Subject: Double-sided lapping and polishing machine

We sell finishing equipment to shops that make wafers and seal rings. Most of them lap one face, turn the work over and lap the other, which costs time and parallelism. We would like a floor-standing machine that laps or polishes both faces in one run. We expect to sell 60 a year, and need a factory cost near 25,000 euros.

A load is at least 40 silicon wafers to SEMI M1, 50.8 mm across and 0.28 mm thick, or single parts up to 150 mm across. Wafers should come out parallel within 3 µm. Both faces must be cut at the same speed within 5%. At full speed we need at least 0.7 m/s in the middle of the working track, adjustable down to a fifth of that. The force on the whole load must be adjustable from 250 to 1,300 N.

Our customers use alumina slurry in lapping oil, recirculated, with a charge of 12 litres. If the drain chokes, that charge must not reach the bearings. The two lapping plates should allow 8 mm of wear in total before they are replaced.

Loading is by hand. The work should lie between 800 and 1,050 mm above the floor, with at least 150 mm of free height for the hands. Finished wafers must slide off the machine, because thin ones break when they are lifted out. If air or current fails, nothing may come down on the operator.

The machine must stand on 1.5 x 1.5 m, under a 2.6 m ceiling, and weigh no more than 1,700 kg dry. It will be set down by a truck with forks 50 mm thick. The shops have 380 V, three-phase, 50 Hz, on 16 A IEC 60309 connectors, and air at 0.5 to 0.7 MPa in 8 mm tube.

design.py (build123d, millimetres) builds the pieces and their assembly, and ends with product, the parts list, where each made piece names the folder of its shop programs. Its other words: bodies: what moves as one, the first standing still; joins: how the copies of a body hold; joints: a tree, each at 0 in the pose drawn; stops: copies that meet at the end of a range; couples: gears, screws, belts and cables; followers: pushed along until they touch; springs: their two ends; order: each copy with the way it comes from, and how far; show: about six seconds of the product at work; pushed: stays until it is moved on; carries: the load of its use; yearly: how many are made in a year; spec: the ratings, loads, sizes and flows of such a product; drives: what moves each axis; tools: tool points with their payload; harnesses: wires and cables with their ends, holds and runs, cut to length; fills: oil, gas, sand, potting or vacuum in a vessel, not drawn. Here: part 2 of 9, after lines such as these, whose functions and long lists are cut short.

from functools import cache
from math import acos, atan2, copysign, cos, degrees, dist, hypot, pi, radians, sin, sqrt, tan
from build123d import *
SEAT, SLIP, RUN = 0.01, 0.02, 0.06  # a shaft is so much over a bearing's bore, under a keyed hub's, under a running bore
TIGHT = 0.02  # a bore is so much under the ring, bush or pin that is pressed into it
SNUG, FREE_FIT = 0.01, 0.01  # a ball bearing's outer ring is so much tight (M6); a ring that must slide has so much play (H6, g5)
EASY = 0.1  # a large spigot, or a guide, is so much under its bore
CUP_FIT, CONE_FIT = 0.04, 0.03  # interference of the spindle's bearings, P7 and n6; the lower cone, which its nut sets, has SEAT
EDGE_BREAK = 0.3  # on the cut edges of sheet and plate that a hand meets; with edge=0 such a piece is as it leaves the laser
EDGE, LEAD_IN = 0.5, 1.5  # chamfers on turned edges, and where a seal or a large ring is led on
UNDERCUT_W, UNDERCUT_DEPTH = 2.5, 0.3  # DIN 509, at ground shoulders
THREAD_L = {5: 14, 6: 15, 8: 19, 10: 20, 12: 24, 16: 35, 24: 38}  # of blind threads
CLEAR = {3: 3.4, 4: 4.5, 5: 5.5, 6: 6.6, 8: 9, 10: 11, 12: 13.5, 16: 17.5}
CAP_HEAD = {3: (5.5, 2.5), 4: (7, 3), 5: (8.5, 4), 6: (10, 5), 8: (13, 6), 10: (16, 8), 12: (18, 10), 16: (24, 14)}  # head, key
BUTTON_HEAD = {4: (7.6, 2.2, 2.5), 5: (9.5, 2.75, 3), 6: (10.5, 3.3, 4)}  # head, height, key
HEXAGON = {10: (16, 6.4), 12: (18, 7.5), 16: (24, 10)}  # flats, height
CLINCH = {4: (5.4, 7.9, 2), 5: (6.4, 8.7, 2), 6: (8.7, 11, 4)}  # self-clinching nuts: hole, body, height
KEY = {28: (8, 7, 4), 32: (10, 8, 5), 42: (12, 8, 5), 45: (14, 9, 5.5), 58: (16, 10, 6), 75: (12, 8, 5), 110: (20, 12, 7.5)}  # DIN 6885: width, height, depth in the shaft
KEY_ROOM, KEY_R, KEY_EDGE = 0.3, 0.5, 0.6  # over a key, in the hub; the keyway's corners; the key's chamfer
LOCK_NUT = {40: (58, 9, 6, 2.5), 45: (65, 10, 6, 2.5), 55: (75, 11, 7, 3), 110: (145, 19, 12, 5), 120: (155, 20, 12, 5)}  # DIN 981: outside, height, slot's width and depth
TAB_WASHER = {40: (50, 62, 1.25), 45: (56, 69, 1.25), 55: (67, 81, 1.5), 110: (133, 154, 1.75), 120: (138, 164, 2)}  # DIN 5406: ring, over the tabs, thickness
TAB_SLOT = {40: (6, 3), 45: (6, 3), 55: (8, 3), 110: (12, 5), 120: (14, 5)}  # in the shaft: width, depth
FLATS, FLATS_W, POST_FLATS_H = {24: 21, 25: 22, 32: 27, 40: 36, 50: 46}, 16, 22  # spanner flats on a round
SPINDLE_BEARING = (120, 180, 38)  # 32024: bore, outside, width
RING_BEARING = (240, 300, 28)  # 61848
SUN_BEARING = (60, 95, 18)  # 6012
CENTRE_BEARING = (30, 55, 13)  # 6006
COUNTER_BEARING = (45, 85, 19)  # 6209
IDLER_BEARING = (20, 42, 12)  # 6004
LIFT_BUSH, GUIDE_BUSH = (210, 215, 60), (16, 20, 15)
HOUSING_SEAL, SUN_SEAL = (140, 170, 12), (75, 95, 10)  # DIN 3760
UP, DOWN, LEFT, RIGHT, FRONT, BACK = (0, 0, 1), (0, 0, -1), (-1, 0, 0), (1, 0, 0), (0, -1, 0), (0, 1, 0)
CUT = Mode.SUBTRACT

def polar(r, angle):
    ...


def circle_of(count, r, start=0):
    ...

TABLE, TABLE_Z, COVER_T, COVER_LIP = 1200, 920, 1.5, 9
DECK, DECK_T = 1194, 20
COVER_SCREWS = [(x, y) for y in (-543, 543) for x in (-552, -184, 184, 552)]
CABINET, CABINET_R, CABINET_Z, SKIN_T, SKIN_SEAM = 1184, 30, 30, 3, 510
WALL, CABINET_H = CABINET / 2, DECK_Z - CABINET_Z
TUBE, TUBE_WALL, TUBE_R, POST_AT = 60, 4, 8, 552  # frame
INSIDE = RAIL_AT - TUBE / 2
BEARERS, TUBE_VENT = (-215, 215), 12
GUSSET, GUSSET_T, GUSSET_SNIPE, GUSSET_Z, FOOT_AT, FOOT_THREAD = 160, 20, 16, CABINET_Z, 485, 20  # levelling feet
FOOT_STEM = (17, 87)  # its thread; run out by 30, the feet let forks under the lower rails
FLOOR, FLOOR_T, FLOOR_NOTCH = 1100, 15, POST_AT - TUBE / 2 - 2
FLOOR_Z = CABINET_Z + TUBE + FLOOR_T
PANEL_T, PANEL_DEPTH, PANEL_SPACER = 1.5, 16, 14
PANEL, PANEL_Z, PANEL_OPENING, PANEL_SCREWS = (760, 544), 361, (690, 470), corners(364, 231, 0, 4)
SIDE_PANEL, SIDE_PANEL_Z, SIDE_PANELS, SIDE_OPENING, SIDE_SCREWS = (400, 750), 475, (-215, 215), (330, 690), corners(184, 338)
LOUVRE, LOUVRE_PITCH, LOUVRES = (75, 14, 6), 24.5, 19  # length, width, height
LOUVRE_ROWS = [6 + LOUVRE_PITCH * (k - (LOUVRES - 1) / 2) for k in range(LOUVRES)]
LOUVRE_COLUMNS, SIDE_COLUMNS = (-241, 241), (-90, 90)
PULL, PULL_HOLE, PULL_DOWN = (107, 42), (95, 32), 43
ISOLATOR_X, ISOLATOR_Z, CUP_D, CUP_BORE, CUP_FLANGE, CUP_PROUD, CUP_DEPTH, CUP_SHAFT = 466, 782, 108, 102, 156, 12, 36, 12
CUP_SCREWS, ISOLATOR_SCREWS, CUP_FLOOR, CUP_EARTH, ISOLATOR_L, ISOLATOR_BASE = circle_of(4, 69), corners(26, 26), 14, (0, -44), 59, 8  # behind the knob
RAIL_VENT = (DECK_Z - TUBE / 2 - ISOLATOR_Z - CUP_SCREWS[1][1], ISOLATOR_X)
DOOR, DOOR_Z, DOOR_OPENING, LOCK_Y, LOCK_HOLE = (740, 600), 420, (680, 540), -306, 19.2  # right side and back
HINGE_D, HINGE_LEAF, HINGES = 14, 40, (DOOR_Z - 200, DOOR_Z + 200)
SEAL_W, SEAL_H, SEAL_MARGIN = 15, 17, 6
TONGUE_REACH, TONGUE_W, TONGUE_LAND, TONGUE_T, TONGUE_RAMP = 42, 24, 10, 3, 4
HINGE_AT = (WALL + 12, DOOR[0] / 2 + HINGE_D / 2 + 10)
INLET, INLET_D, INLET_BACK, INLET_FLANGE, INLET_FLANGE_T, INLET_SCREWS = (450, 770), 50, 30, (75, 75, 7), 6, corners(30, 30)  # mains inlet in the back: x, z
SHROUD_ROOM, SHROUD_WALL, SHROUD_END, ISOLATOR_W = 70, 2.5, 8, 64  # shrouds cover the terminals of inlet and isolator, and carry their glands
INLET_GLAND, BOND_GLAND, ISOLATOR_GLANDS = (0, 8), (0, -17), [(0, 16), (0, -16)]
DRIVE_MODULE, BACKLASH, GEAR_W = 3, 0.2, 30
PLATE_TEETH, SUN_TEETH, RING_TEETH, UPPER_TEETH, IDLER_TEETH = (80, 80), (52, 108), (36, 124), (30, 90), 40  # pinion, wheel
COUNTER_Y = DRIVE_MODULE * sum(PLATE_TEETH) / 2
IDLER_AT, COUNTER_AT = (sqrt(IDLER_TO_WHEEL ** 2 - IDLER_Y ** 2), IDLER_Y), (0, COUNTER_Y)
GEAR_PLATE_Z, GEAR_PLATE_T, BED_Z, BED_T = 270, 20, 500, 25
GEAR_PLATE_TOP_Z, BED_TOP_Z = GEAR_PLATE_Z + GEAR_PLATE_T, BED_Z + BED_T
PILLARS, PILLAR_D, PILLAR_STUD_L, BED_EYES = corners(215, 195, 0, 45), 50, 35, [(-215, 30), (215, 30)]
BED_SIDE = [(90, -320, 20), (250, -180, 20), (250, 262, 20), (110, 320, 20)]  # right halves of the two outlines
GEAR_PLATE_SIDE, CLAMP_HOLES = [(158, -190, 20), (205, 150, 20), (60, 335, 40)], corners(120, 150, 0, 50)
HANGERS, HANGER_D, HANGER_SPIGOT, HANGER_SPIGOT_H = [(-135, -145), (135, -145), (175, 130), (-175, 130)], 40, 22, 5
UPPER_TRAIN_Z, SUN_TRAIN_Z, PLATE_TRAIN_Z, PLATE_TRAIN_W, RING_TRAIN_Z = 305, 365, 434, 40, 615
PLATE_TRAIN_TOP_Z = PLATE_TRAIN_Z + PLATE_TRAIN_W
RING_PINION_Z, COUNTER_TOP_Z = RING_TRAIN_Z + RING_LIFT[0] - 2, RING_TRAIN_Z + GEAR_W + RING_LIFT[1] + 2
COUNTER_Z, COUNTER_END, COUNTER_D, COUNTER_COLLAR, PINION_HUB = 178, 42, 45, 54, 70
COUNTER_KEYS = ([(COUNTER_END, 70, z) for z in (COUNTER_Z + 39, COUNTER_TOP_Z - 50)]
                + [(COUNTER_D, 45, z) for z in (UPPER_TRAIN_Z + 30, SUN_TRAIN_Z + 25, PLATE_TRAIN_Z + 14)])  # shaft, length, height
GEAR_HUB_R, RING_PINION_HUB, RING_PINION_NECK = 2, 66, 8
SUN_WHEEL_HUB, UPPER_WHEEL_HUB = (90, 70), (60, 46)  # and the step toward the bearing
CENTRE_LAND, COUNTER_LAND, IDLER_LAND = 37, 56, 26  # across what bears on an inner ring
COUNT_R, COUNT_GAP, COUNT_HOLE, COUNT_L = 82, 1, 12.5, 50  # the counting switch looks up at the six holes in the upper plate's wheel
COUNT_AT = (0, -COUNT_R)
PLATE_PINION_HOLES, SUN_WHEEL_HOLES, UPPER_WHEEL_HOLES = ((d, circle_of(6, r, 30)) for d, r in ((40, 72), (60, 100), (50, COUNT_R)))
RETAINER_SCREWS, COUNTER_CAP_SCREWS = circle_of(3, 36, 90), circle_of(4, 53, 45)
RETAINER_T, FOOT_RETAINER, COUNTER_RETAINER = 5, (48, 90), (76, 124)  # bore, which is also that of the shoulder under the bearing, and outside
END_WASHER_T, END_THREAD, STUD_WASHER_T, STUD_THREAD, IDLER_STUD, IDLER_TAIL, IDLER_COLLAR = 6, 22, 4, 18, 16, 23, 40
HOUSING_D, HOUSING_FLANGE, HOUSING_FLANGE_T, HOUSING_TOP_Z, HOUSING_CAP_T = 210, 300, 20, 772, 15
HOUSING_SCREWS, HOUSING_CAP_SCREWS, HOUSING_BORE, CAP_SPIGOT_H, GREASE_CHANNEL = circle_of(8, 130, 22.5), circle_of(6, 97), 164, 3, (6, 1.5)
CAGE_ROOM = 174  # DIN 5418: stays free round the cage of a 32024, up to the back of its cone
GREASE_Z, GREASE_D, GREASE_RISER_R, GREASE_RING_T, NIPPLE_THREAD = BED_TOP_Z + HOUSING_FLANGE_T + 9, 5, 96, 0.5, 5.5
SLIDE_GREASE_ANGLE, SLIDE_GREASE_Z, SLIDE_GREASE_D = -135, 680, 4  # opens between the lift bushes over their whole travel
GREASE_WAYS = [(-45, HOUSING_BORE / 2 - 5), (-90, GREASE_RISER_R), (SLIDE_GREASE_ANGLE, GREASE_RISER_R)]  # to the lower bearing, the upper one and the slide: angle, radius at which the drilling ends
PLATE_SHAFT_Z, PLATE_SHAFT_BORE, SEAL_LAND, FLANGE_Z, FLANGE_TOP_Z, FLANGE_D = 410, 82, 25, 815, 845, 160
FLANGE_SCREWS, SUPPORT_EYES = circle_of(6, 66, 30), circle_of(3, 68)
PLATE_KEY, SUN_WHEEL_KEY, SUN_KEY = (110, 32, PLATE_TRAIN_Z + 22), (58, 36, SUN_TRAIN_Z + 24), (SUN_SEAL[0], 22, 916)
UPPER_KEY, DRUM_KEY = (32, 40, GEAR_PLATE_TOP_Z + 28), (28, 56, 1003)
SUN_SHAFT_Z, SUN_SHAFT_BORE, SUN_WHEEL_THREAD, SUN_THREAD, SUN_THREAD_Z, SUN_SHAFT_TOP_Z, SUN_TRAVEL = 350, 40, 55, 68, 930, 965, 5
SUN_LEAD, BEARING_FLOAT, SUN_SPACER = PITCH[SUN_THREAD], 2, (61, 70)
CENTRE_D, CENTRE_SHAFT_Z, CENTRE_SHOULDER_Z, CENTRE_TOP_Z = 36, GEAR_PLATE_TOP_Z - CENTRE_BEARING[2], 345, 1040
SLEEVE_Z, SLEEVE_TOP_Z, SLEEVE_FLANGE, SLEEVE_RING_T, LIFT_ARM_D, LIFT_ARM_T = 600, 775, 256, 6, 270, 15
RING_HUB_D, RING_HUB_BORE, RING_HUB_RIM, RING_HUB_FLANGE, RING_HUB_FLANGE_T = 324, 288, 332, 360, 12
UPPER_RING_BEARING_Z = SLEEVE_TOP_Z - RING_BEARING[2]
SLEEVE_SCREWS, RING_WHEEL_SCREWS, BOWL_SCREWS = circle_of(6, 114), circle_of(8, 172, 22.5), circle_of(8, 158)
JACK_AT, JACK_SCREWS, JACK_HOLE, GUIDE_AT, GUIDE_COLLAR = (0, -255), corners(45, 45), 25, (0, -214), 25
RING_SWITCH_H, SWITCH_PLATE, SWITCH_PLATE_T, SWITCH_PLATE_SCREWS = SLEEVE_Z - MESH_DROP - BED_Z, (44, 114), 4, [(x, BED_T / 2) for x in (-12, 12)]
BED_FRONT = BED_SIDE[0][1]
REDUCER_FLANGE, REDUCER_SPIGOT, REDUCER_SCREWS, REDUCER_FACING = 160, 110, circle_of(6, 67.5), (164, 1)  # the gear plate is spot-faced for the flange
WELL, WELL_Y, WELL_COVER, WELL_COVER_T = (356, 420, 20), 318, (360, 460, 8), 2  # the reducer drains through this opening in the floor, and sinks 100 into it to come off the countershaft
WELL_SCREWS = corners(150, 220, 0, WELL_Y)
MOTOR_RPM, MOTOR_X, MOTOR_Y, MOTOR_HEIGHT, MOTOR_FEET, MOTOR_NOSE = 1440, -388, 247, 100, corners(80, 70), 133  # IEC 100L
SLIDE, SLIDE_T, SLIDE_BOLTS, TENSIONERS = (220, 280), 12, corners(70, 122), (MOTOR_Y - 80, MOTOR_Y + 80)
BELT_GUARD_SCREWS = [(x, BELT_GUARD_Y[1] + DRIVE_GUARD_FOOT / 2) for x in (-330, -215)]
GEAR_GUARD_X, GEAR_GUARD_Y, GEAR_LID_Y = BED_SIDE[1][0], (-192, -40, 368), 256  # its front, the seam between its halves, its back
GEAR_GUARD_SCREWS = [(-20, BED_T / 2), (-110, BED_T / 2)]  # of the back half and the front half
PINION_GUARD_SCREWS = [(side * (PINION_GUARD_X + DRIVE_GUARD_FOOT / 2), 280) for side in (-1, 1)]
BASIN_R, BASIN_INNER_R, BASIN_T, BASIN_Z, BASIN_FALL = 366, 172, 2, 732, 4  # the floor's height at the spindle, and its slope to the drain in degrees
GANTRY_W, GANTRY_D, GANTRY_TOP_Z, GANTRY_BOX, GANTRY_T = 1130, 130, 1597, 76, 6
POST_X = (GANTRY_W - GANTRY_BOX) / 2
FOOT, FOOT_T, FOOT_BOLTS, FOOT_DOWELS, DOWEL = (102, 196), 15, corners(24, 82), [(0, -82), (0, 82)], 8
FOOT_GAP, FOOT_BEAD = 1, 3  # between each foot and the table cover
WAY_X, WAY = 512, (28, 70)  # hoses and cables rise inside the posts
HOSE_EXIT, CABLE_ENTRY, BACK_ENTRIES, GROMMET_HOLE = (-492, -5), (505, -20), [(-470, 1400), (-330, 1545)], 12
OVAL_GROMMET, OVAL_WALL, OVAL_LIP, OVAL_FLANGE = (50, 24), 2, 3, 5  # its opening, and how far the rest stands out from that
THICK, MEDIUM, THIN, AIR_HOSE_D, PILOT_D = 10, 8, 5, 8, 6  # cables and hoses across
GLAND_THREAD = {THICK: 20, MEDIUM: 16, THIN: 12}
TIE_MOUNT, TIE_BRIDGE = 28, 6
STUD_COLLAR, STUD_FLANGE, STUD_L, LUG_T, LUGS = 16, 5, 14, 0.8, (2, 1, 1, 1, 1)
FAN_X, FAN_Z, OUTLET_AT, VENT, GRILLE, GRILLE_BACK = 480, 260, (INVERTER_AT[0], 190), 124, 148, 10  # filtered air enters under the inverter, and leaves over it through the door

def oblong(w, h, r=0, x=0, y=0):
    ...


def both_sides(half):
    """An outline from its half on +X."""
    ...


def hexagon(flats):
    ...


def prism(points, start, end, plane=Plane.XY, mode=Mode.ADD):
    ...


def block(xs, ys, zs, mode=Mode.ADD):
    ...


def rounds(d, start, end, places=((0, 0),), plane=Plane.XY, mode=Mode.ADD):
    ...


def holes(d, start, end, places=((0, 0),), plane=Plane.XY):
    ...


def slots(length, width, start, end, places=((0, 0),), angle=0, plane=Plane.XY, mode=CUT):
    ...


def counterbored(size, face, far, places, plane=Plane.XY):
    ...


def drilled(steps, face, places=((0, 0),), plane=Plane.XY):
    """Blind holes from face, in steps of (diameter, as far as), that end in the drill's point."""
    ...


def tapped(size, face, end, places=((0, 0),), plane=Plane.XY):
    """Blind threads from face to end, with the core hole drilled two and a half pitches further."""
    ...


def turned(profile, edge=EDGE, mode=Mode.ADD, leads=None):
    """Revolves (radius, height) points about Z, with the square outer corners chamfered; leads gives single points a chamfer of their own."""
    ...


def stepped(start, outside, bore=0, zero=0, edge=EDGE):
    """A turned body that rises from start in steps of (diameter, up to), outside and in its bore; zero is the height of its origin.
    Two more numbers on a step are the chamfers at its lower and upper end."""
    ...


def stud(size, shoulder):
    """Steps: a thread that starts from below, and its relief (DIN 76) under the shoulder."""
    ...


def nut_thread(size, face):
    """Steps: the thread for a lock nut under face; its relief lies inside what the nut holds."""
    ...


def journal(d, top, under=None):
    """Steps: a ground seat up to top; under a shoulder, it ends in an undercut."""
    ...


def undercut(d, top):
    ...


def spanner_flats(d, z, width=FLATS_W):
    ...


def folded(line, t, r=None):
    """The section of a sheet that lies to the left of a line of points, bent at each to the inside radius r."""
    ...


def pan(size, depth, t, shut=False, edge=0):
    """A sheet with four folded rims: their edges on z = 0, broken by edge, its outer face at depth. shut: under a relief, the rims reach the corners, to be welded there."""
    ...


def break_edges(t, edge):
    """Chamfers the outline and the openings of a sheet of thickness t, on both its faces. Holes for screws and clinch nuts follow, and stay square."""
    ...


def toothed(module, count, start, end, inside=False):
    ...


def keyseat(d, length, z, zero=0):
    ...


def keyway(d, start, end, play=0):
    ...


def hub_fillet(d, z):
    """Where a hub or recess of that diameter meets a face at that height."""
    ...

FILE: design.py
def bored(d, start, end):
    """A bore with a chamfer at each mouth."""
    r = d / 2
    turned([(0, start), (r + EDGE, start), (r, start + EDGE), (r, end - EDGE), (r + EDGE, end), (0, end)], 0, CUT)


def keyed_bore(d, start, end, play=0):
    bored(d, start, end)
    keyway(d, start, end, play)


def tab_slot_span(size, face):
    """Length and middle of the slot for a tab washer that lies under face."""
    run = LOCK_NUT[size][1] + 7
    return run + TAB_SLOT[size][0], face - run / 2


def tab_slot(size, face, zero=0):
    (width, depth), (length, z) = TAB_SLOT[size], tab_slot_span(size, face)
    slots(length, width, size / 2 - depth, size / 2 + 3, [(0, z - zero)], 90, Plane.YZ)


def facing(point, normal):
    """A place whose Z looks along normal; on a wall its Y points up."""
    across = Vector(UP).cross(Vector(normal))
    return Plane(point, x_dir=across if across.length > 1e-6 else RIGHT, z_dir=normal).location


def spread(places, z, piece, frame=Location(), turn=Location()):
    return [frame * Pos(*p, z) * turn * piece for p in places]


def meshed(angle, count, centre, other_count, other_centre):
    """The angle at which a wheel meshes with one that stands at angle."""
    line = degrees(atan2(other_centre[1] - centre[1], other_centre[0] - centre[0]))
    return (line + 180 + (180 - (angle - line) * count) / other_count) % (360 / other_count)


# ======== Standard parts

@cache
def make_cap_screw(size, length):
    head, key = CAP_HEAD[size]
    with BuildPart() as part:
        stepped(-length, [(size, 0), (head, size)], edge=0)
        prism(hexagon(key), 0.45 * size, size, mode=CUT)
    return part.part


@cache
def make_button_screw(size, length):
    head, height, key = BUTTON_HEAD[size]
    with BuildPart() as part:
        turned([(0, -length), (size / 2, -length), (size / 2, 0), (head / 2, 0), (head / 2, 0.15 * height), (0.42 * head, 0.55 * height), (0.24 * head, height), (0, height)], 0)
        prism(hexagon(key), 0.4 * height, height, mode=CUT)
    return part.part


@cache
def make_bolt(size, length):
    flats, height = HEXAGON[size]
    with BuildPart() as part:
        prism(hexagon(flats), 0, height)
        rounds(size, -length, 0)
    return part.part


def make_set_screw(size, length):
    with BuildPart() as part:
        rounds(size, -length, 0)
        prism(hexagon(size / 2), -0.6 * size, 0, mode=CUT)
    return part.part


@cache
def make_nut(size, flats, height):
    with BuildPart() as part:
        prism(hexagon(flats), 0, height)
        holes(size, 0, height)
    return part.part


@cache
def make_clinch_nut(size):
    hole, body, height = CLINCH[size]
    with BuildPart() as part:
        stepped(-0.9, [(hole, 0), (body, height)], size, edge=0)
    return part.part


def make_weld_stud():
    with BuildPart() as part:
        stepped(0, [(STUD_COLLAR, STUD_FLANGE), (6, STUD_L)], edge=0)
    return part.part


@cache
def make_ring(bore, outside, height, edge=0):
    """Washers, spacers, pins, seals, straight hoses and coil springs."""
    with BuildPart() as part:
        stepped(0, [(outside, height)], bore, edge=edge)
    return part.part


def make_lock_nut(size):
    """Its bevelled face, z = 0, lies on the tab washer."""
    (outside, height, width, depth), face = LOCK_NUT[size], TAB_WASHER[size][0]
    with BuildPart() as part:
        turned([(size / 2, 0), (face / 2, 0), (outside / 2, (outside - face) / 2 * tan(radians(30))), (outside / 2, height), (size / 2, height)], 0)
        with PolarLocations(outside / 2, 4):
            Box(2 * depth, width, 3 * height, mode=CUT)
    return part.part


def make_tab_washer(size):
    """On +X its inner tab lies in the shaft's slot, and an outer one is bent into the nut's."""
    (ring, tips, t), (outside, height, width, depth), (slot_w, slot_depth) = TAB_WASHER[size], LOCK_NUT[size], TAB_SLOT[size]
    slope, bent = tan(radians(25)), outside / 2 - depth + 0.2
    with BuildPart() as part:
        turned([(size / 2, 0), (ring / 2, 0), (tips / 2, slope * (tips - ring) / 2), (tips / 2, slope * (tips - ring) / 2 + t), (ring / 2, t), (size / 2, t)], 0)
        with PolarLocations(tips / 2, 9, 20):
            Box(tips - ring - 1, ring / 5, height * 2, mode=CUT)
        block((bent, bent + t), (0.2 - width / 2, width / 2 - 0.2), (slope * (bent + t - ring / 2) + 0.2, 0.7 * height))
        block((size / 2 - slot_depth + 0.5, size / 2 + 1), (0.2 - slot_w / 2, slot_w / 2 - 0.2), (0, t))
    return part.part


@cache
def make_stiff_nut(size, flats, height, overall):
    with BuildPart() as part:
        prism(hexagon(flats), 0, height)
        turned([(0, height), (0.47 * flats, height), (0.4 * flats, overall), (0, overall)], 0)
        holes(size, 0, overall)
    return part.part


def make_bearing(sizes, outer):
    """The inner ring with its row of balls or rollers, or the outer ring with its groove and seals."""
    bore, outside, width = sizes
    race, row, ball = bore + 0.32 * (outside - bore), (bore + outside) / 4, 0.14 * (outside - bore)
    with BuildPart() as part:
        stepped(0, [(outside if outer else race, width)], race + EASY if outer else bore)
        with Locations((0, 0, width / 2)):
            Torus(row, ball + outer * EASY / 2, mode=CUT if outer else Mode.ADD)
    return part.part


@cache
def make_taper_bearing(outer):
    """The cup's back is on z = 0, the cone's at the top."""
    bore, outside, width = SPINDLE_BEARING
    with BuildPart() as part:
        if outer:
            turned([(76.05, 0), (outside / 2, 0), (outside / 2, 29), (84.05, 29)], 1)
        else:
            turned([(bore / 2, 0), (76, 0), (84, 29), (76, width), (bore / 2, width)], 1)
    return part.part


def make_shaft_seal(bore, outside, width):
    """Its lip looks up, toward the slurry."""
    r, rim = bore / 2, outside / 2
    with BuildPart() as part:
        turned([(r + 2, 0), (rim, 0), (rim, width), (rim - 2.5, width), (rim - 2.5, 2.5), (r + 4, 2.5), (r + 3.5, width - 1), (r + 1, width - 1), (r, width - 2.5), (r, width - 4)])
    return part.part


def make_grease_ring():
    """Clamped under the lower cone, whose back is z = 0; its rim runs at the cup's face."""
    bore, outside, width = SPINDLE_BEARING
    with BuildPart() as part:
        turned(folded([(bore / 2, -GREASE_RING_T), (outside / 2 - 2, -GREASE_RING_T), (outside / 2 - 2, 8.8)], GREASE_RING_T, 2), 0)
    return part.part


@cache
def make_key(d, length):
    """Lies in its seat on the +X side of a shaft along Z."""
    width, height, depth = KEY[d]
    with BuildPart() as part:
        slots(length, width, d / 2 - depth, d / 2 - depth + height, angle=90, plane=Plane.YZ, mode=Mode.ADD)
        chamfer(part.edges().filter_by(Plane.YZ), KEY_EDGE)
    return part.part


@cache
def make_gland(size, cable):
    with BuildPart() as part:
        turned([(0, -9), (size / 2, -9), (size / 2, 6), (size / 2 + 2, 6), (size / 2 + 2, 18), (size / 2 - 1, 23), (0, 23)], 0)
        prism(hexagon(size + 4), 0, 4)
        holes(cable, -9, 23)
    return part.part


def make_grommet(sheet):
    with BuildPart() as part:
        stepped(-sheet - 1.5, [(GROMMET_HOLE + 2, -sheet), (GROMMET_HOLE, 0), (GROMMET_HOLE + 6, 2)], THIN, edge=0)
    return part.part


def oval(rim):
    return [size + 2 * rim for size in OVAL_GROMMET]


def make_oval_grommet():
    with BuildPart() as part:
        for rim, start, end in ((OVAL_LIP, -GANTRY_T - OVAL_WALL, -GANTRY_T), (OVAL_WALL, -GANTRY_T, 0), (OVAL_FLANGE, 0, OVAL_WALL)):
            slots(*oval(rim), start, end, mode=Mode.ADD)
        slots(*OVAL_GROMMET, -GANTRY_T - OVAL_WALL, OVAL_WALL)
    return part.part


def make_tie_mount():
    """The cable runs along X over its bridge."""
    with BuildPart() as part:
        prism(oblong(TIE_MOUNT, TIE_MOUNT, 2), 0, 2)
        prism(oblong(12, 8), 2, TIE_BRIDGE)
        block((-3, 3), (-4, 4), (2, 4), CUT)
    return part.part


def make_tie_bridge():
    with BuildPart() as part:
        prism(both_sides([(TIE_MOUNT / 2, 0), (TIE_MOUNT / 2, 2), (6, 2), (6, TIE_BRIDGE, 2)]), -4, 4, Plane.XZ)
        block((-4, 4), (-4, 4), (0, TIE_BRIDGE - 2), CUT)
    return part.part


# ======== Cabinet

def frame_tube(length):
    prism(oblong(TUBE, TUBE, TUBE_R), -length / 2, length / 2)
    prism(oblong(TUBE - 2 * TUBE_WALL, TUBE - 2 * TUBE_WALL, TUBE_R - TUBE_WALL), -length / 2, length / 2, mode=CUT)


def make_frame_post():
    with BuildPart() as part:
        frame_tube(CABINET_H)
    return part.part


def make_frame_rail():
    """The vent for welding lies where, on the upper front rail, it clears a nut of the isolator's cup."""
    with BuildPart() as part:
        frame_tube(2 * POST_AT - TUBE)
        holes(TUBE_VENT, 0, TUBE / 2, [RAIL_VENT], Plane.XZ)
    return part.part


def make_bearer():
    with BuildPart() as part:
        frame_tube(2 * INSIDE)
        holes(TUBE_VENT, 0, TUBE / 2, plane=Plane.XZ)
    return part.part


def make_foot_gusset():
    leg, snipe = GUSSET, GUSSET_SNIPE
    with BuildPart() as part:
        prism([(snipe, 0), (leg, 0), (leg, snipe), (snipe, leg), (0, leg), (0, snipe)], 0, GUSSET_T)
        holes(FOOT_THREAD, 0, GUSSET_T, [(INSIDE - FOOT_AT, INSIDE - FOOT_AT)])
    return part.part


def make_levelling_foot():
    with BuildPart() as part:
        turned([(0, 0), (45, 0), (45, 6), (18, 9), (0, 9)], 0)
        prism(hexagon(24), 9, FOOT_STEM[0])
        rounds(FOOT_THREAD, *FOOT_STEM)
    return part.part


def make_floor_plate(edge=EDGE_BREAK):
    """Notched round the posts, it lies on all four rails and closes the cabinet from below."""
    half, notch = FLOOR / 2, FLOOR_NOTCH
    with BuildPart() as part:
        prism(both_sides([(notch, -half, 5), (notch, -notch, 5), (half, -notch, 5), (half, notch, 5), (notch, notch, 5), (notch, half, 5)]), 0, FLOOR_T)
        prism(oblong(*WELL, 0, WELL_Y), 0, FLOOR_T, mode=CUT)
        break_edges(FLOOR_T, edge)
        holes(6, 0, FLOOR_T, BELT_GUARD_SCREWS + WELL_SCREWS)
        holes(12, 0, FLOOR_T, PILLARS)
        holes(10, 0, FLOOR_T, [(MOTOR_X + x, MOTOR_Y + y) for x, y in SLIDE_BOLTS])
    return part.part


def make_well_cover():
    """Slides out to the front from under the reducer."""
    with BuildPart() as part:
        prism(oblong(*WELL_COVER), 0, WELL_COVER_T)
        holes(CLEAR[6], 0, WELL_COVER_T, [(x, y - WELL_Y) for x, y in WELL_SCREWS])
    return part.part


def make_deck(edge=EDGE_BREAK):
    with BuildPart() as part:
        prism(oblong(DECK, DECK, 5), 0, DECK_T)
        break_edges(DECK_T, edge)
        holes(2 * BASIN_R + 8, 0, DECK_T)
        holes(6, 0, DECK_T, COVER_SCREWS)
        for side in (-1, 1):
            holes(12, 0, DECK_T, [(side * POST_X + x, y) for x, y in FOOT_BOLTS])
            holes(DOWEL - TIGHT, 0, DECK_T, [(side * POST_X + x, y) for x, y in FOOT_DOWELS])
            slots(WAY[1], WAY[0], 0, DECK_T, [(side * WAY_X, 0)], 90)
    return part.part


def end_skin(edge):
    """The front or back of the cabinet, with its two round corners and the opening behind a panel. Its face is on y = 0."""
    leg, middle = WALL - SKIN_SEAM, PANEL_Z - CABINET_Z
    prism(folded([(-WALL, leg), (-WALL, 0), (WALL, 0), (WALL, leg)], SKIN_T, CABINET_R - SKIN_T), 0, CABINET_H)
    prism(oblong(*PANEL_OPENING, 10, 0, middle), -SKIN_T, 0, Plane.XZ, CUT)
    break_edges(SKIN_T, edge)
    holes(CLINCH[6][0], -SKIN_T, 0, [(x, middle + z) for x, z in PANEL_SCREWS], Plane.XZ)


def make_front_skin(edge=EDGE_BREAK):
    with BuildPart() as part:
        end_skin(edge)
        holes(CUP_D + 1, -SKIN_T, 0, [(ISOLATOR_X, ISOLATOR_Z - CABINET_Z)], Plane.XZ)
        holes(CLINCH[5][0], -SKIN_T, 0, [(ISOLATOR_X + x, ISOLATOR_Z - CABINET_Z + z) for x, z in CUP_SCREWS], Plane.XZ)
    return part.part


def make_back_skin(edge=EDGE_BREAK):
    with BuildPart() as part:
        end_skin(edge)
        holes(INLET_D + 1, -SKIN_T, 0, [(-INLET[0], INLET[1] - CABINET_Z)], Plane.XZ)
        holes(CLEAR[5], -SKIN_T, 0, [(x - INLET[0], z + INLET[1] - CABINET_Z) for x, z in INLET_SCREWS], Plane.XZ)
    return part.part


def make_left_skin(edge=EDGE_BREAK):
    with BuildPart() as part:
        block((-SKIN_SEAM, SKIN_SEAM), (0, CABINET_H), (-SKIN_T, 0))
        for u in SIDE_PANELS:
            prism(oblong(*SIDE_OPENING, 10, u, SIDE_PANEL_Z - CABINET_Z), -SKIN_T, 0, mode=CUT)
        break_edges(SKIN_T, edge)
        holes(CLINCH[6][0], -SKIN_T, 0, [(u + x, SIDE_PANEL_Z - CABINET_Z + y) for u in SIDE_PANELS for x, y in SIDE_SCREWS])
    return part.part


def make_right_skin(edge=EDGE_BREAK):
    with BuildPart() as part:
        block((-SKIN_SEAM, SKIN_SEAM), (0, CABINET_H), (-SKIN_T, 0))
        prism(oblong(*DOOR_OPENING, 10, 0, DOOR_Z - CABINET_Z), -SKIN_T, 0, mode=CUT)
        break_edges(SKIN_T, edge)
    return part.part


def louvred_panel(size, columns, screws):
    length, width, height = LOUVRE
    with BuildPart() as hood:
        prism([(-width / 2, 0), (width / 2, 0), (-width / 2, height)], -length / 2, length / 2, Plane.YZ)  # flat hoods
        prism([(-length / 2, 0), (length / 2, 0), (0, length / 2)], -width, width, Plane.XZ, Mode.INTERSECT)
    with BuildPart() as dressed:
        add(hood.part)
        chamfer(dressed.faces().sort_by(Axis.Y)[0].edges().sort_by(Axis.Z)[1:], EDGE_BREAK)
    places = [(x, y) for x in columns for y in LOUVRE_ROWS]
    pan(size, PANEL_DEPTH, PANEL_T, edge=EDGE_BREAK)
    with Locations(*[(*p, PANEL_DEPTH) for p in places]):
        add(dressed.part)
    with Locations(*[(*p, PANEL_DEPTH - PANEL_T) for p in places]):
        add(hood.part, mode=CUT)
    holes(CLEAR[6], 0, PANEL_DEPTH, screws)
    slots(*PULL_HOLE, 0, PANEL_DEPTH, [(0, size[1] / 2 - PULL_DOWN)])


def make_end_panel():
    with BuildPart() as part:
        louvred_panel(PANEL, LOUVRE_COLUMNS, PANEL_SCREWS)
    return part.part


def make_side_panel():
    with BuildPart() as part:
        louvred_panel(SIDE_PANEL, SIDE_COLUMNS, SIDE_SCREWS)
    return part.part


def make_panel_spacer():
    return make_ring(CLEAR[6], PANEL_SPACER, PANEL_DEPTH - PANEL_T)


def make_panel_pull():
    """A recessed grip that snaps into the panel, whose face is z = 0."""
    length, width = PULL_HOLE
    with BuildPart() as part:
        slots(*PULL, 0, 2.5, mode=Mode.ADD)
        chamfer(part.edges().group_by(Axis.Z)[-1], 1.5)
        slots(length - 0.2, width - 0.2, -14, 0, mode=Mode.ADD)
        block((-20, 20), (-width / 2 - 0.5, width / 2 + 0.5), (-PANEL_T - 2, -PANEL_T))
        slots(length - 3, width - 3, -12.5, 2.5)
    return part.part


def make_table_cover(edge=EDGE_BREAK):
    with BuildPart() as part:
        pan((TABLE, TABLE), COVER_LIP, COVER_T, shut=True, edge=edge)
        holes(2 * BASIN_R + 0.2, 0, COVER_LIP)
        holes(CLEAR[6], 0, COVER_LIP, COVER_SCREWS)
        for side in (-1, 1):
            prism(oblong(*[size + 2 * FOOT_GAP for size in FOOT], 4, side * POST_X), 0, COVER_LIP, mode=CUT)
    return part.part


def make_isolator_cup():
    """z = 0 is the cabinet's face."""
    floor = CUP_PROUD - CUP_DEPTH
    with BuildPart() as part:
        stepped(floor - CUP_FLOOR, [(CUP_D, 0), (CUP_FLANGE, CUP_PROUD)], [(CUP_SHAFT, floor, 1, 0), (CUP_BORE, CUP_PROUD)], edge=1)
        counterbored(5, CUP_PROUD, 0, CUP_SCREWS)
        holes(CLEAR[4], floor - CUP_FLOOR, floor, ISOLATOR_SCREWS)
        tapped(4, floor - CUP_FLOOR, floor - 5, [CUP_EARTH])
    return part.part


def make_isolator():
    """Three poles, and beside them a through terminal for the earth. z = 0 is the back of the cup, for this and the shroud."""
    with BuildPart() as part:
        prism(oblong(ISOLATOR_W, ISOLATOR_W, 4), -ISOLATOR_BASE, 0)
        prism(oblong(48, 54, 4), -ISOLATOR_L, -ISOLATOR_BASE)
        holes(4, -ISOLATOR_BASE, 0, ISOLATOR_SCREWS)
        holes(8.1, -27, 0)
    return part.part


def make_isolator_shroud():
    back, inside = -ISOLATOR_L - SHROUD_ROOM, ISOLATOR_W - 2 * SHROUD_WALL
    with BuildPart() as part:
        prism(oblong(ISOLATOR_W, ISOLATOR_W, 4), back, -ISOLATOR_BASE)
        prism(oblong(inside, inside, 2), back + SHROUD_END, -ISOLATOR_BASE, mode=CUT)
        holes(GLAND_THREAD[THICK], back, back + SHROUD_END, ISOLATOR_GLANDS)
    return part.part


def make_isolator_plate():
    """z = 0 is the floor of the cup, for this and the knob."""
    with BuildPart() as part:
        prism(oblong(76, 76, 12), 0, 5)
        holes(8.1, 0, 5)
        holes(CLEAR[4], 0, 5, ISOLATOR_SCREWS)
    return part.part


def make_isolator_knob():
    with BuildPart() as part:
        stepped(-CUP_FLOOR - 25, [(8, 5.2), (54, 14)])
        slots(62, 16, 5.2, 32, angle=90, mode=Mode.ADD)
        fillet(part.edges().group_by(Axis.Z)[-1], 3)
    return part.part


def make_mains_inlet():
    """IEC 60309-2, 16 A, 3P+E, with the thick earth pin at six o'clock; z = 0 is the cabinet's back."""
    earth, *lines = circle_of(4, 10.75, -90)
    with BuildPart() as part:
        prism(oblong(*INLET_FLANGE), 0, INLET_FLANGE_T)
        stepped(-INLET_BACK, [(INLET_D, 0), (54, INLET_FLANGE_T + 37)], [(0, INLET_FLANGE_T), (49.3, INLET_FLANGE_T + 37)])
        for d, places in ((7, [earth]), (5, lines)):
            rounds(d, 0, INLET_FLANGE_T + 36, places)
        holes(CLEAR[5], 0, INLET_FLANGE_T, INLET_SCREWS)
    return part.part


def make_inlet_shroud():
    """The inlet's screws draw its flange against the inside of the skin."""
    back = -INLET_BACK - SHROUD_ROOM
    with BuildPart() as part:
        stepped(back, [(INLET_D + 2 * SHROUD_WALL, -SKIN_T)])
        prism(oblong(*INLET_FLANGE), -SKIN_T - SHROUD_END, -SKIN_T)
        holes(INLET_D + 0.4, back + SHROUD_END, -SKIN_T)
        holes(5, -SKIN_T - SHROUD_END, -SKIN_T, INLET_SCREWS)
        for d, place in ((THICK, INLET_GLAND), (THIN, BOND_GLAND)):
            holes(GLAND_THREAD[d], back, back + SHROUD_END, [place])
    return part.part


def make_door():
    with BuildPart() as part:
        pan(DOOR, PANEL_DEPTH, PANEL_T, shut=True)
        holes(LOCK_HOLE, 0, PANEL_DEPTH, [(LOCK_Y, 0)])
        prism(oblong(VENT, VENT, 0, *OUTLET_AT), 0, PANEL_DEPTH, mode=CUT)
    return part.part


def make_door_seal():
    """At its free height; the shut door squeezes it on the skin."""
    back, outside = PANEL_DEPTH - PANEL_T, [side - 2 * SEAL_MARGIN for side in DOOR]
    with BuildPart() as part:
        prism(oblong(*outside, SEAL_W + 5), back - SEAL_H, back)
        prism(oblong(*[side - 2 * SEAL_W for side in outside], 5), back - SEAL_H, back, mode=CUT)
    return part.part


def make_hinge_pin():
    with BuildPart() as part:
        stepped(-HINGE_LEAF, [(HINGE_D, 0), (8 - RUN, 20)])
        block((WALL - HINGE_AT[0], 0), (-3, 3), (-HINGE_LEAF + 1, -1))
    return part.part


def make_hinge_socket():
    with BuildPart() as part:
        stepped(0, [(HINGE_D, HINGE_LEAF)])
        block((-6, 0), (DOOR[0] / 2 - HINGE_AT[1], 0), (1, HINGE_LEAF - 1))
        holes(8, 0, 22)
    return part.part


def make_lock_barrel():
    """z = 0 is the door's face, for this and the plug."""
    with BuildPart() as part:
        stepped(-PANEL_DEPTH - SKIN_T, [(19, 0), (28, 8)], [(12, 0), (16, 8)])
    return part.part


def make_lock_plug():
    back = -PANEL_DEPTH - SKIN_T
    with BuildPart() as part:
        stepped(back, [(12 - RUN, 0), (15.5, 2), (5, 8)], edge=0)
        prism(oblong(8, 8), back - 2.5, back)
        prism(oblong(12, 2), 2, 7)
        holes(5, back - 3, back + 10)
    return part.part


def make_lock_cam():
    """Its edges are bent back as ramps, which draw the door onto its seal."""
    half, land, t = TONGUE_W / 2, TONGUE_LAND / 2, TONGUE_T
    with BuildPart() as part:
        prism(both_sides([(land, -t), (half, -TONGUE_RAMP - t), (half, -TONGUE_RAMP), (land, 0)]), -TONGUE_REACH, half, Plane.YZ)
        prism(oblong(TONGUE_REACH + half, TONGUE_W, 6, (half - TONGUE_REACH) / 2), -TONGUE_RAMP - t, 0, mode=Mode.INTERSECT)
        prism(oblong(8, 8), -t, 0, mode=CUT)
    return part.part


# ======== Drive

def make_pillar():
    height = BED_Z - FLOOR_Z
    with BuildPart() as part:
        stepped(0, [(PILLAR_D, height)])
        tapped(12, 0, THREAD_L[12])
        tapped(16, height, height - THREAD_L[16])
        spanner_flats(PILLAR_D, POST_FLATS_H)
    return part.part


def make_hanger():
    """Its spigots put the gear plate's bearing under the spindle, and the reducer under the countershaft's bearing."""
    height, spigot, rise = BED_Z - GEAR_PLATE_TOP_Z, HANGER_SPIGOT - SLIP, HANGER_SPIGOT_H
    with BuildPart() as part:
        stepped(-rise, [(spigot, 0), (HANGER_D, height), (spigot, height + rise)])
        tapped(12, -rise, THREAD_L[12])
        tapped(12, height + rise, height - THREAD_L[12])
    return part.part


def bearing_seat(bearing, fit, shoulder, top, at=(0, 0)):
    """In a plate, from above, with a lead-in."""
    r, floor = (bearing[1] + fit) / 2, top - bearing[2]
    with BuildPart() as tool:
        turned([(0, 0), (shoulder / 2, 0), (shoulder / 2, floor), (r, floor), (r, top - EDGE), (r + EDGE, top), (0, top)], 0)
    with Locations(at):
        add(tool.part, mode=CUT)


def make_bed():
    with BuildPart() as part:
        prism(both_sides(BED_SIDE), 0, BED_T)
        holes(HOUSING_D, 0, BED_T)
        holes(12, 0, BED_T, HOUSING_SCREWS + [GUIDE_AT])
        bearing_seat(COUNTER_BEARING, FREE_FIT, COUNTER_RETAINER[0], BED_T, COUNTER_AT)
        holes(6, 0, BED_T, [(x, COUNTER_Y + y) for x, y in COUNTER_CAP_SCREWS])
        holes(CLEAR[16], 0, BED_T, PILLARS)
        holes(CLEAR[12], 0, BED_T, HANGERS)
        holes(HANGER_SPIGOT, 0, HANGER_SPIGOT_H + 1, HANGERS)
        holes(JACK_HOLE, 0, BED_T, [JACK_AT])
        holes(CLEAR[8], 0, BED_T, [(x, JACK_AT[1] + y) for x, y in JACK_SCREWS])
        holes(16, 0, BED_T, BED_EYES)  # for lifting eyes
        holes(6, 0, BED_T, PINION_GUARD_SCREWS)
        tapped(6, -BED_FRONT, -BED_FRONT - THREAD_L[6], SWITCH_PLATE_SCREWS, Plane.XZ)
        for side in (-1, 1):
            tapped(6, side * GEAR_GUARD_X, side * (GEAR_GUARD_X - THREAD_L[6]), GEAR_GUARD_SCREWS, Plane.YZ)
    return part.part


def make_gear_plate():
    with BuildPart() as part:
        prism(both_sides(GEAR_PLATE_SIDE), 0, GEAR_PLATE_T)
        bearing_seat(CENTRE_BEARING, -SNUG, FOOT_RETAINER[0], GEAR_PLATE_T)
        tapped(5, GEAR_PLATE_T, GEAR_PLATE_T - THREAD_L[5], RETAINER_SCREWS)
        holes(REDUCER_SPIGOT, 0, GEAR_PLATE_T, [COUNTER_AT])
        holes(REDUCER_FACING[0], 0, REDUCER_FACING[1], [COUNTER_AT])
        holes(CLEAR[6], 0, GEAR_PLATE_T, CLAMP_HOLES)
        holes(CLEAR[10], 0, GEAR_PLATE_T, [(x, COUNTER_Y + y) for x, y in REDUCER_SCREWS])
        holes(COUNT_HOLE, 0, GEAR_PLATE_T, [COUNT_AT])
        holes(IDLER_STUD, 0, GEAR_PLATE_T, [IDLER_AT])
        holes(CLEAR[12], 0, GEAR_PLATE_T, HANGERS)
        holes(HANGER_SPIGOT, GEAR_PLATE_T - HANGER_SPIGOT_H - 1, GEAR_PLATE_T, HANGERS)
    return part.part


def make_foot_retainer():
    with BuildPart() as part:
        stepped(0, [(FOOT_RETAINER[1], RETAINER_T)], FOOT_RETAINER[0], edge=0)
        holes(CLEAR[5], 0, RETAINER_T, RETAINER_SCREWS)
    return part.part


def make_counter_retainer():
    with BuildPart() as part:
        stepped(0, [(COUNTER_RETAINER[1], RETAINER_T)], COUNTER_RETAINER[0], edge=0)
        holes(CLEAR[6], 0, RETAINER_T, COUNTER_CAP_SCREWS)
    return part.part

def make_housing():
    """The fixed column: the lower plate's bearings inside, the ring's lift sleeve outside. Grease rises in its wall to the upper bearing and the sleeve."""
    seat, width = SPINDLE_BEARING[1] - CUP_FIT, SPINDLE_BEARING[2]
    top, flange, grease = HOUSING_TOP_Z - BED_Z, BED_T + HOUSING_FLANGE_T, [(0, GREASE_Z - BED_Z)]
    with BuildPart() as part:
        stepped(0, [(HOUSING_D - SLIP, BED_T), (HOUSING_FLANGE, flange), undercut(HOUSING_D, flange + UNDERCUT_W), (HOUSING_D - EASY, top, 0, LEAD_IN)],
                [(seat, width), (HOUSING_BORE, top - width), (seat, top)], edge=1)
        holes(CLEAR[12], BED_T, flange, HOUSING_SCREWS)
        tapped(6, top, top - THREAD_L[6], HOUSING_CAP_SCREWS)
        drilled([(GREASE_D + 2, GREASE_Z - BED_Z - GREASE_D)], top, [polar(r, angle) for angle, r in GREASE_WAYS[1:]])
        drilled([(SLIDE_GREASE_D, GREASE_RISER_R)], HOUSING_D / 2, [(0, SLIDE_GREASE_Z - BED_Z)], Plane.YZ.rotated((0, 0, SLIDE_GREASE_ANGLE)))
        for angle, r in GREASE_WAYS:
            drilled([(6, HOUSING_D / 2 - NIPPLE_THREAD), (GREASE_D, r)], HOUSING_D / 2, grease, Plane.YZ.rotated((0, 0, angle)))
    return part.part


def make_grease_nipple():
    with BuildPart() as part:
        stepped(-4, [(6, 3), (4.5, 7), (6.5, 11)])
        prism(hexagon(8), 0, 3)
        holes(1.5, -4, 11)
    return part.part


def make_housing_cap():
    """Carries the seal; a channel in its underside leads the grease over the upper bearing."""
    r = GREASE_RISER_R
    with BuildPart() as part:
        stepped(-CAP_SPIGOT_H, [(SPINDLE_BEARING[1] - 2 * EASY, 0), (HOUSING_D - 1, HOUSING_CAP_T)],
                [(CAGE_ROOM, 0), (HOUSING_BORE, HOUSING_CAP_T - HOUSING_SEAL[2]), (HOUSING_SEAL[1], HOUSING_CAP_T, 0, LEAD_IN)])
        counterbored(6, HOUSING_CAP_T, 0, HOUSING_CAP_SCREWS)
        slots(r + GREASE_CHANNEL[0], GREASE_CHANNEL[0], -CAP_SPIGOT_H, GREASE_CHANNEL[1], [(0, -r / 2)], 90)
    return part.part


def make_plate_shaft():
    (bore, outside, width), wheel, inner = SPINDLE_BEARING, PLATE_KEY[0], SUN_BEARING[1] - SNUG
    top = FLANGE_TOP_Z - PLATE_SHAFT_Z
    with BuildPart() as part:
        stepped(PLATE_SHAFT_Z,
                [*nut_thread(wheel, PLATE_TRAIN_Z), (wheel - SLIP, PLATE_TRAIN_TOP_Z), *nut_thread(bore, BED_Z), *journal(bore + SEAT, BED_Z + width + 2), (bore - 1, HOUSING_TOP_Z - width),
                 *journal(bore + CONE_FIT, HOUSING_TOP_Z, under=True), (HOUSING_SEAL[0], HOUSING_TOP_Z + SEAL_LAND, LEAD_IN, EDGE),
                 (HOUSING_SEAL[0] - 1, FLANGE_Z), (FLANGE_D - RUN, FLANGE_TOP_Z)],
                [(inner, PLATE_SHAFT_Z + SUN_BEARING[2]), (PLATE_SHAFT_BORE, FLANGE_TOP_Z - SUN_BEARING[2]), (inner, FLANGE_TOP_Z)], PLATE_SHAFT_Z)
        keyseat(*PLATE_KEY, PLATE_SHAFT_Z)
        tab_slot(wheel, PLATE_TRAIN_Z, PLATE_SHAFT_Z)
        tab_slot(bore, BED_Z, PLATE_SHAFT_Z)
        tapped(10, top, top - THREAD_L[10], FLANGE_SCREWS)
    return part.part


def make_sun_shaft():
    """The outer ring of the centre shaft's upper bearing slides in the bore, and so takes up the tolerances of the whole stack."""
    (bore, outside, width), inner = SUN_BEARING, SUN_SHAFT_TOP_Z - CENTRE_BEARING[2] - BEARING_FLOAT
    with BuildPart() as part:
        stepped(SUN_SHAFT_Z,
                [*nut_thread(SUN_WHEEL_THREAD, SUN_TRAIN_Z), (SUN_WHEEL_KEY[0] - SLIP, PLATE_SHAFT_Z + 1), (bore + SEAT, PLATE_SHAFT_Z + width + 2, 1, EDGE), (bore - 1, FLANGE_TOP_Z - width),
                 *journal(bore + SEAT, FLANGE_TOP_Z, under=True), (bore + 9, FLANGE_TOP_Z + 1), (SUN_KEY[0] - RUN, SUN_THREAD_Z, EDGE, 1),
                 (SUN_THREAD - 1.5 * SUN_LEAD, SUN_THREAD_Z + 2 * SUN_LEAD), (SUN_THREAD, SUN_SHAFT_TOP_Z, EDGE, 1)],
                [(SUN_SHAFT_BORE, inner), (CENTRE_BEARING[1] + FREE_FIT, SUN_SHAFT_TOP_Z)], SUN_SHAFT_Z)
        keyseat(*SUN_WHEEL_KEY, SUN_SHAFT_Z)
        keyseat(*SUN_KEY, SUN_SHAFT_Z)
        tab_slot(SUN_WHEEL_THREAD, SUN_TRAIN_Z, SUN_SHAFT_Z)
    return part.part


def make_sun_spacer():
    """Between the inner rings, so that the wheel's nut clamps them against the shaft's collar and not through the balls."""
    return make_ring(*SUN_SPACER, FLANGE_TOP_Z - PLATE_SHAFT_Z - 2 * SUN_BEARING[2], EDGE)


def make_centre_shaft():
    """One short of its washer at each end, so that the screws clamp. The upper bearing is pressed on; the foot slides into the lower one."""
    seat, shoulder, top = CENTRE_BEARING[0] + SEAT, SUN_SHAFT_TOP_Z - CENTRE_BEARING[2], CENTRE_TOP_Z - CENTRE_SHAFT_Z - 1
    with BuildPart() as part:
        stepped(CENTRE_SHAFT_Z + 1, [*journal(CENTRE_BEARING[0] - FREE_FIT, GEAR_PLATE_TOP_Z + UNDERCUT_W, under=True), (UPPER_KEY[0] - SLIP, CENTRE_SHOULDER_Z), (CENTRE_D, shoulder),
                                     undercut(seat, shoulder + UNDERCUT_W), (seat, SUN_SHAFT_TOP_Z - 1, 0, EDGE), (DRUM_KEY[0] - SLIP, CENTRE_TOP_Z - 1)], zero=CENTRE_SHAFT_Z)
        keyseat(*UPPER_KEY, CENTRE_SHAFT_Z)
        keyseat(*DRUM_KEY, CENTRE_SHAFT_Z)
        tapped(10, 1, 1 + END_THREAD)
        tapped(10, top, top - END_THREAD)
    return part.part


def make_countershaft():
    seat, shoulder, top = COUNTER_BEARING[0] + SEAT, BED_TOP_Z - COUNTER_BEARING[2], COUNTER_TOP_Z - COUNTER_Z - 1
    with BuildPart() as part:
        stepped(COUNTER_Z, [(COUNTER_END - SLIP, UPPER_TRAIN_Z - 13, LEAD_IN, 0), *nut_thread(COUNTER_D, UPPER_TRAIN_Z), *journal(COUNTER_D - SLIP, PLATE_TRAIN_TOP_Z, under=True),
                            (COUNTER_COLLAR, shoulder), undercut(seat, shoulder + UNDERCUT_W), (seat, BED_TOP_Z - 1, 0, EDGE), (COUNTER_END - SLIP, COUNTER_TOP_Z - 1)], zero=COUNTER_Z)
        for key in COUNTER_KEYS:
            keyseat(*key, COUNTER_Z)
        tab_slot(COUNTER_D, UPPER_TRAIN_Z, COUNTER_Z)
        tapped(10, top, top - END_THREAD)
    return part.part


def make_centre_washer():
    return make_ring(CLEAR[10], CENTRE_LAND, END_WASHER_T, EDGE)


def make_counter_washer():
    return make_ring(CLEAR[10], COUNTER_LAND, END_WASHER_T, EDGE)


def make_stud_washer():
    return make_ring(CLEAR[8], IDLER_LAND, STUD_WASHER_T, EDGE)


def make_idler_spacer():
    """Between the inner rings, so that the stud's screw clamps them and not the balls."""
    return make_ring(IDLER_BEARING[0] + 0.2, IDLER_LAND, GEAR_W - 2 * IDLER_BEARING[2], EDGE)


def make_plate_wheel():
    with BuildPart() as part:
        toothed(DRIVE_MODULE, PLATE_TEETH[1], 0, PLATE_TRAIN_W)
        keyed_bore(PLATE_KEY[0], 0, PLATE_TRAIN_W)
    return part.part


def make_plate_pinion():
    with BuildPart() as part:
        toothed(DRIVE_MODULE, PLATE_TEETH[0], 0, PLATE_TRAIN_W)
        keyed_bore(COUNTER_D, 0, PLATE_TRAIN_W)
        holes(PLATE_PINION_HOLES[0], 0, PLATE_TRAIN_W, PLATE_PINION_HOLES[1])
    return part.part


def make_sun_drive_wheel():
    (hub, land), top = SUN_WHEEL_HUB, PLATE_SHAFT_Z - SUN_TRAIN_Z
    with BuildPart() as part:
        toothed(DRIVE_MODULE, SUN_TEETH[1], 0, GEAR_W)
        stepped(0, [(hub, top - 1), (land, top)])
        hub_fillet(hub, GEAR_W)
        keyed_bore(SUN_WHEEL_KEY[0], 0, top)
        holes(SUN_WHEEL_HOLES[0], 0, GEAR_W, SUN_WHEEL_HOLES[1])
    return part.part


def make_sun_pinion():
    top = PLATE_TRAIN_Z - SUN_TRAIN_Z
    with BuildPart() as part:
        toothed(DRIVE_MODULE, SUN_TEETH[0], 0, GEAR_W)
        stepped(GEAR_W - 1, [(PINION_HUB, top)])
        hub_fillet(PINION_HUB, GEAR_W)
        keyed_bore(COUNTER_D, 0, top)
    return part.part


def make_upper_wheel():
    (hub, neck), low, top = UPPER_WHEEL_HUB, GEAR_PLATE_TOP_Z - UPPER_TRAIN_Z, CENTRE_SHOULDER_Z - UPPER_TRAIN_Z
    with BuildPart() as part:
        toothed(DRIVE_MODULE, UPPER_TEETH[1], 0, GEAR_W)
        stepped(low, [(CENTRE_LAND, low + 1), (neck, 1), (hub, top)])
        hub_fillet(neck, 0)
        hub_fillet(hub, GEAR_W)
        keyed_bore(UPPER_KEY[0], low, top)
        holes(UPPER_WHEEL_HOLES[0], 0, GEAR_W, UPPER_WHEEL_HOLES[1])
    return part.part


def make_upper_pinion():
    top = SUN_TRAIN_Z - UPPER_TRAIN_Z
    with BuildPart() as part:
        toothed(DRIVE_MODULE, UPPER_TEETH[0], 0, GEAR_W)
        stepped(GEAR_W - 1, [(PINION_HUB, top)])
        hub_fillet(PINION_HUB, GEAR_W)
        keyed_bore(COUNTER_D, 0, top)
    return part.part


def make_idler():
    r, width = (IDLER_BEARING[1] - SNUG) / 2, IDLER_BEARING[2]
    seat = [(0, 0), (r + EDGE, 0), (r, EDGE), (r, width), (IDLER_BEARING[1] / 2 - 3, width)]
    with BuildPart() as part:
        toothed(DRIVE_MODULE, IDLER_TEETH, 0, GEAR_W)
        turned(seat + [(x, GEAR_W - z) for x, z in seat[::-1]], 0, CUT)
    return part.part


def make_idler_stud():
    """z = 0 is the top of the gear plate."""
    seat, shoulder = IDLER_BEARING[0] - FREE_FIT, UPPER_TRAIN_Z - GEAR_PLATE_TOP_Z
    top = shoulder + GEAR_W - EDGE
    with BuildPart() as part:
        stepped(-GEAR_PLATE_T - IDLER_TAIL, [*stud(IDLER_STUD, 6 - GEAR_PLATE_T), *journal(IDLER_STUD - SLIP, 0, under=True), (IDLER_COLLAR, shoulder - 3), (IDLER_LAND, shoulder),
                                     undercut(seat, shoulder + UNDERCUT_W), (seat, top)])
        tapped(8, top, top - STUD_THREAD)
        spanner_flats(IDLER_COLLAR, shoulder / 2)
    return part.part


def make_ring_drive_wheel():
    with BuildPart() as part:
        toothed(DRIVE_MODULE, RING_TEETH[1], 0, GEAR_W)
        bored(RING_HUB_D, 0, GEAR_W)
        tapped(6, GEAR_W, GEAR_W - THREAD_L[6], RING_WHEEL_SCREWS)
    return part.part


def make_ring_pinion():
    """Wide enough for the ring's whole lift."""
    top = COUNTER_TOP_Z - BED_TOP_Z
    with BuildPart() as part:
        toothed(DRIVE_MODULE, RING_TEETH[0], RING_PINION_Z - BED_TOP_Z, top)
        stepped(0, [(COUNTER_LAND, RING_PINION_NECK), (RING_PINION_HUB, top)])
        hub_fillet(COUNTER_LAND, RING_PINION_NECK)
        hub_fillet(RING_PINION_HUB, RING_PINION_Z - BED_TOP_Z)
        keyed_bore(COUNTER_END, 0, top)
    return part.part


def make_lift_sleeve():
    """Slides on the column in two bushes, and carries the ring's bearings."""
    (bore, outside, width), (bush, length), top = RING_BEARING, LIFT_BUSH[1:], SLEEVE_TOP_Z - SLEEVE_Z
    with BuildPart() as part:
        stepped(SLEEVE_Z, [(SLEEVE_FLANGE, RING_TRAIN_Z), undercut(bore, RING_TRAIN_Z + UNDERCUT_W), (bore + SEAT, RING_TRAIN_Z + width, 0, EDGE), (bore - 1, UPPER_RING_BEARING_Z),
                           *journal(bore + SEAT, SLEEVE_TOP_Z)], [(bush - TIGHT, SLEEVE_Z + length), (HOUSING_D + 1, SLEEVE_TOP_Z - length), (bush - TIGHT, SLEEVE_TOP_Z)], SLEEVE_Z)
        tapped(6, 0, THREAD_L[6], SLEEVE_SCREWS)
        tapped(6, top, top - THREAD_L[6], SLEEVE_SCREWS)
    return part.part


def make_sleeve_ring():
    with BuildPart() as part:
        stepped(0, [(SLEEVE_FLANGE, SLEEVE_RING_T)], HOUSING_D + 2, edge=0)
        holes(CLEAR[6], 0, SLEEVE_RING_T, SLEEVE_SCREWS)
    return part.part
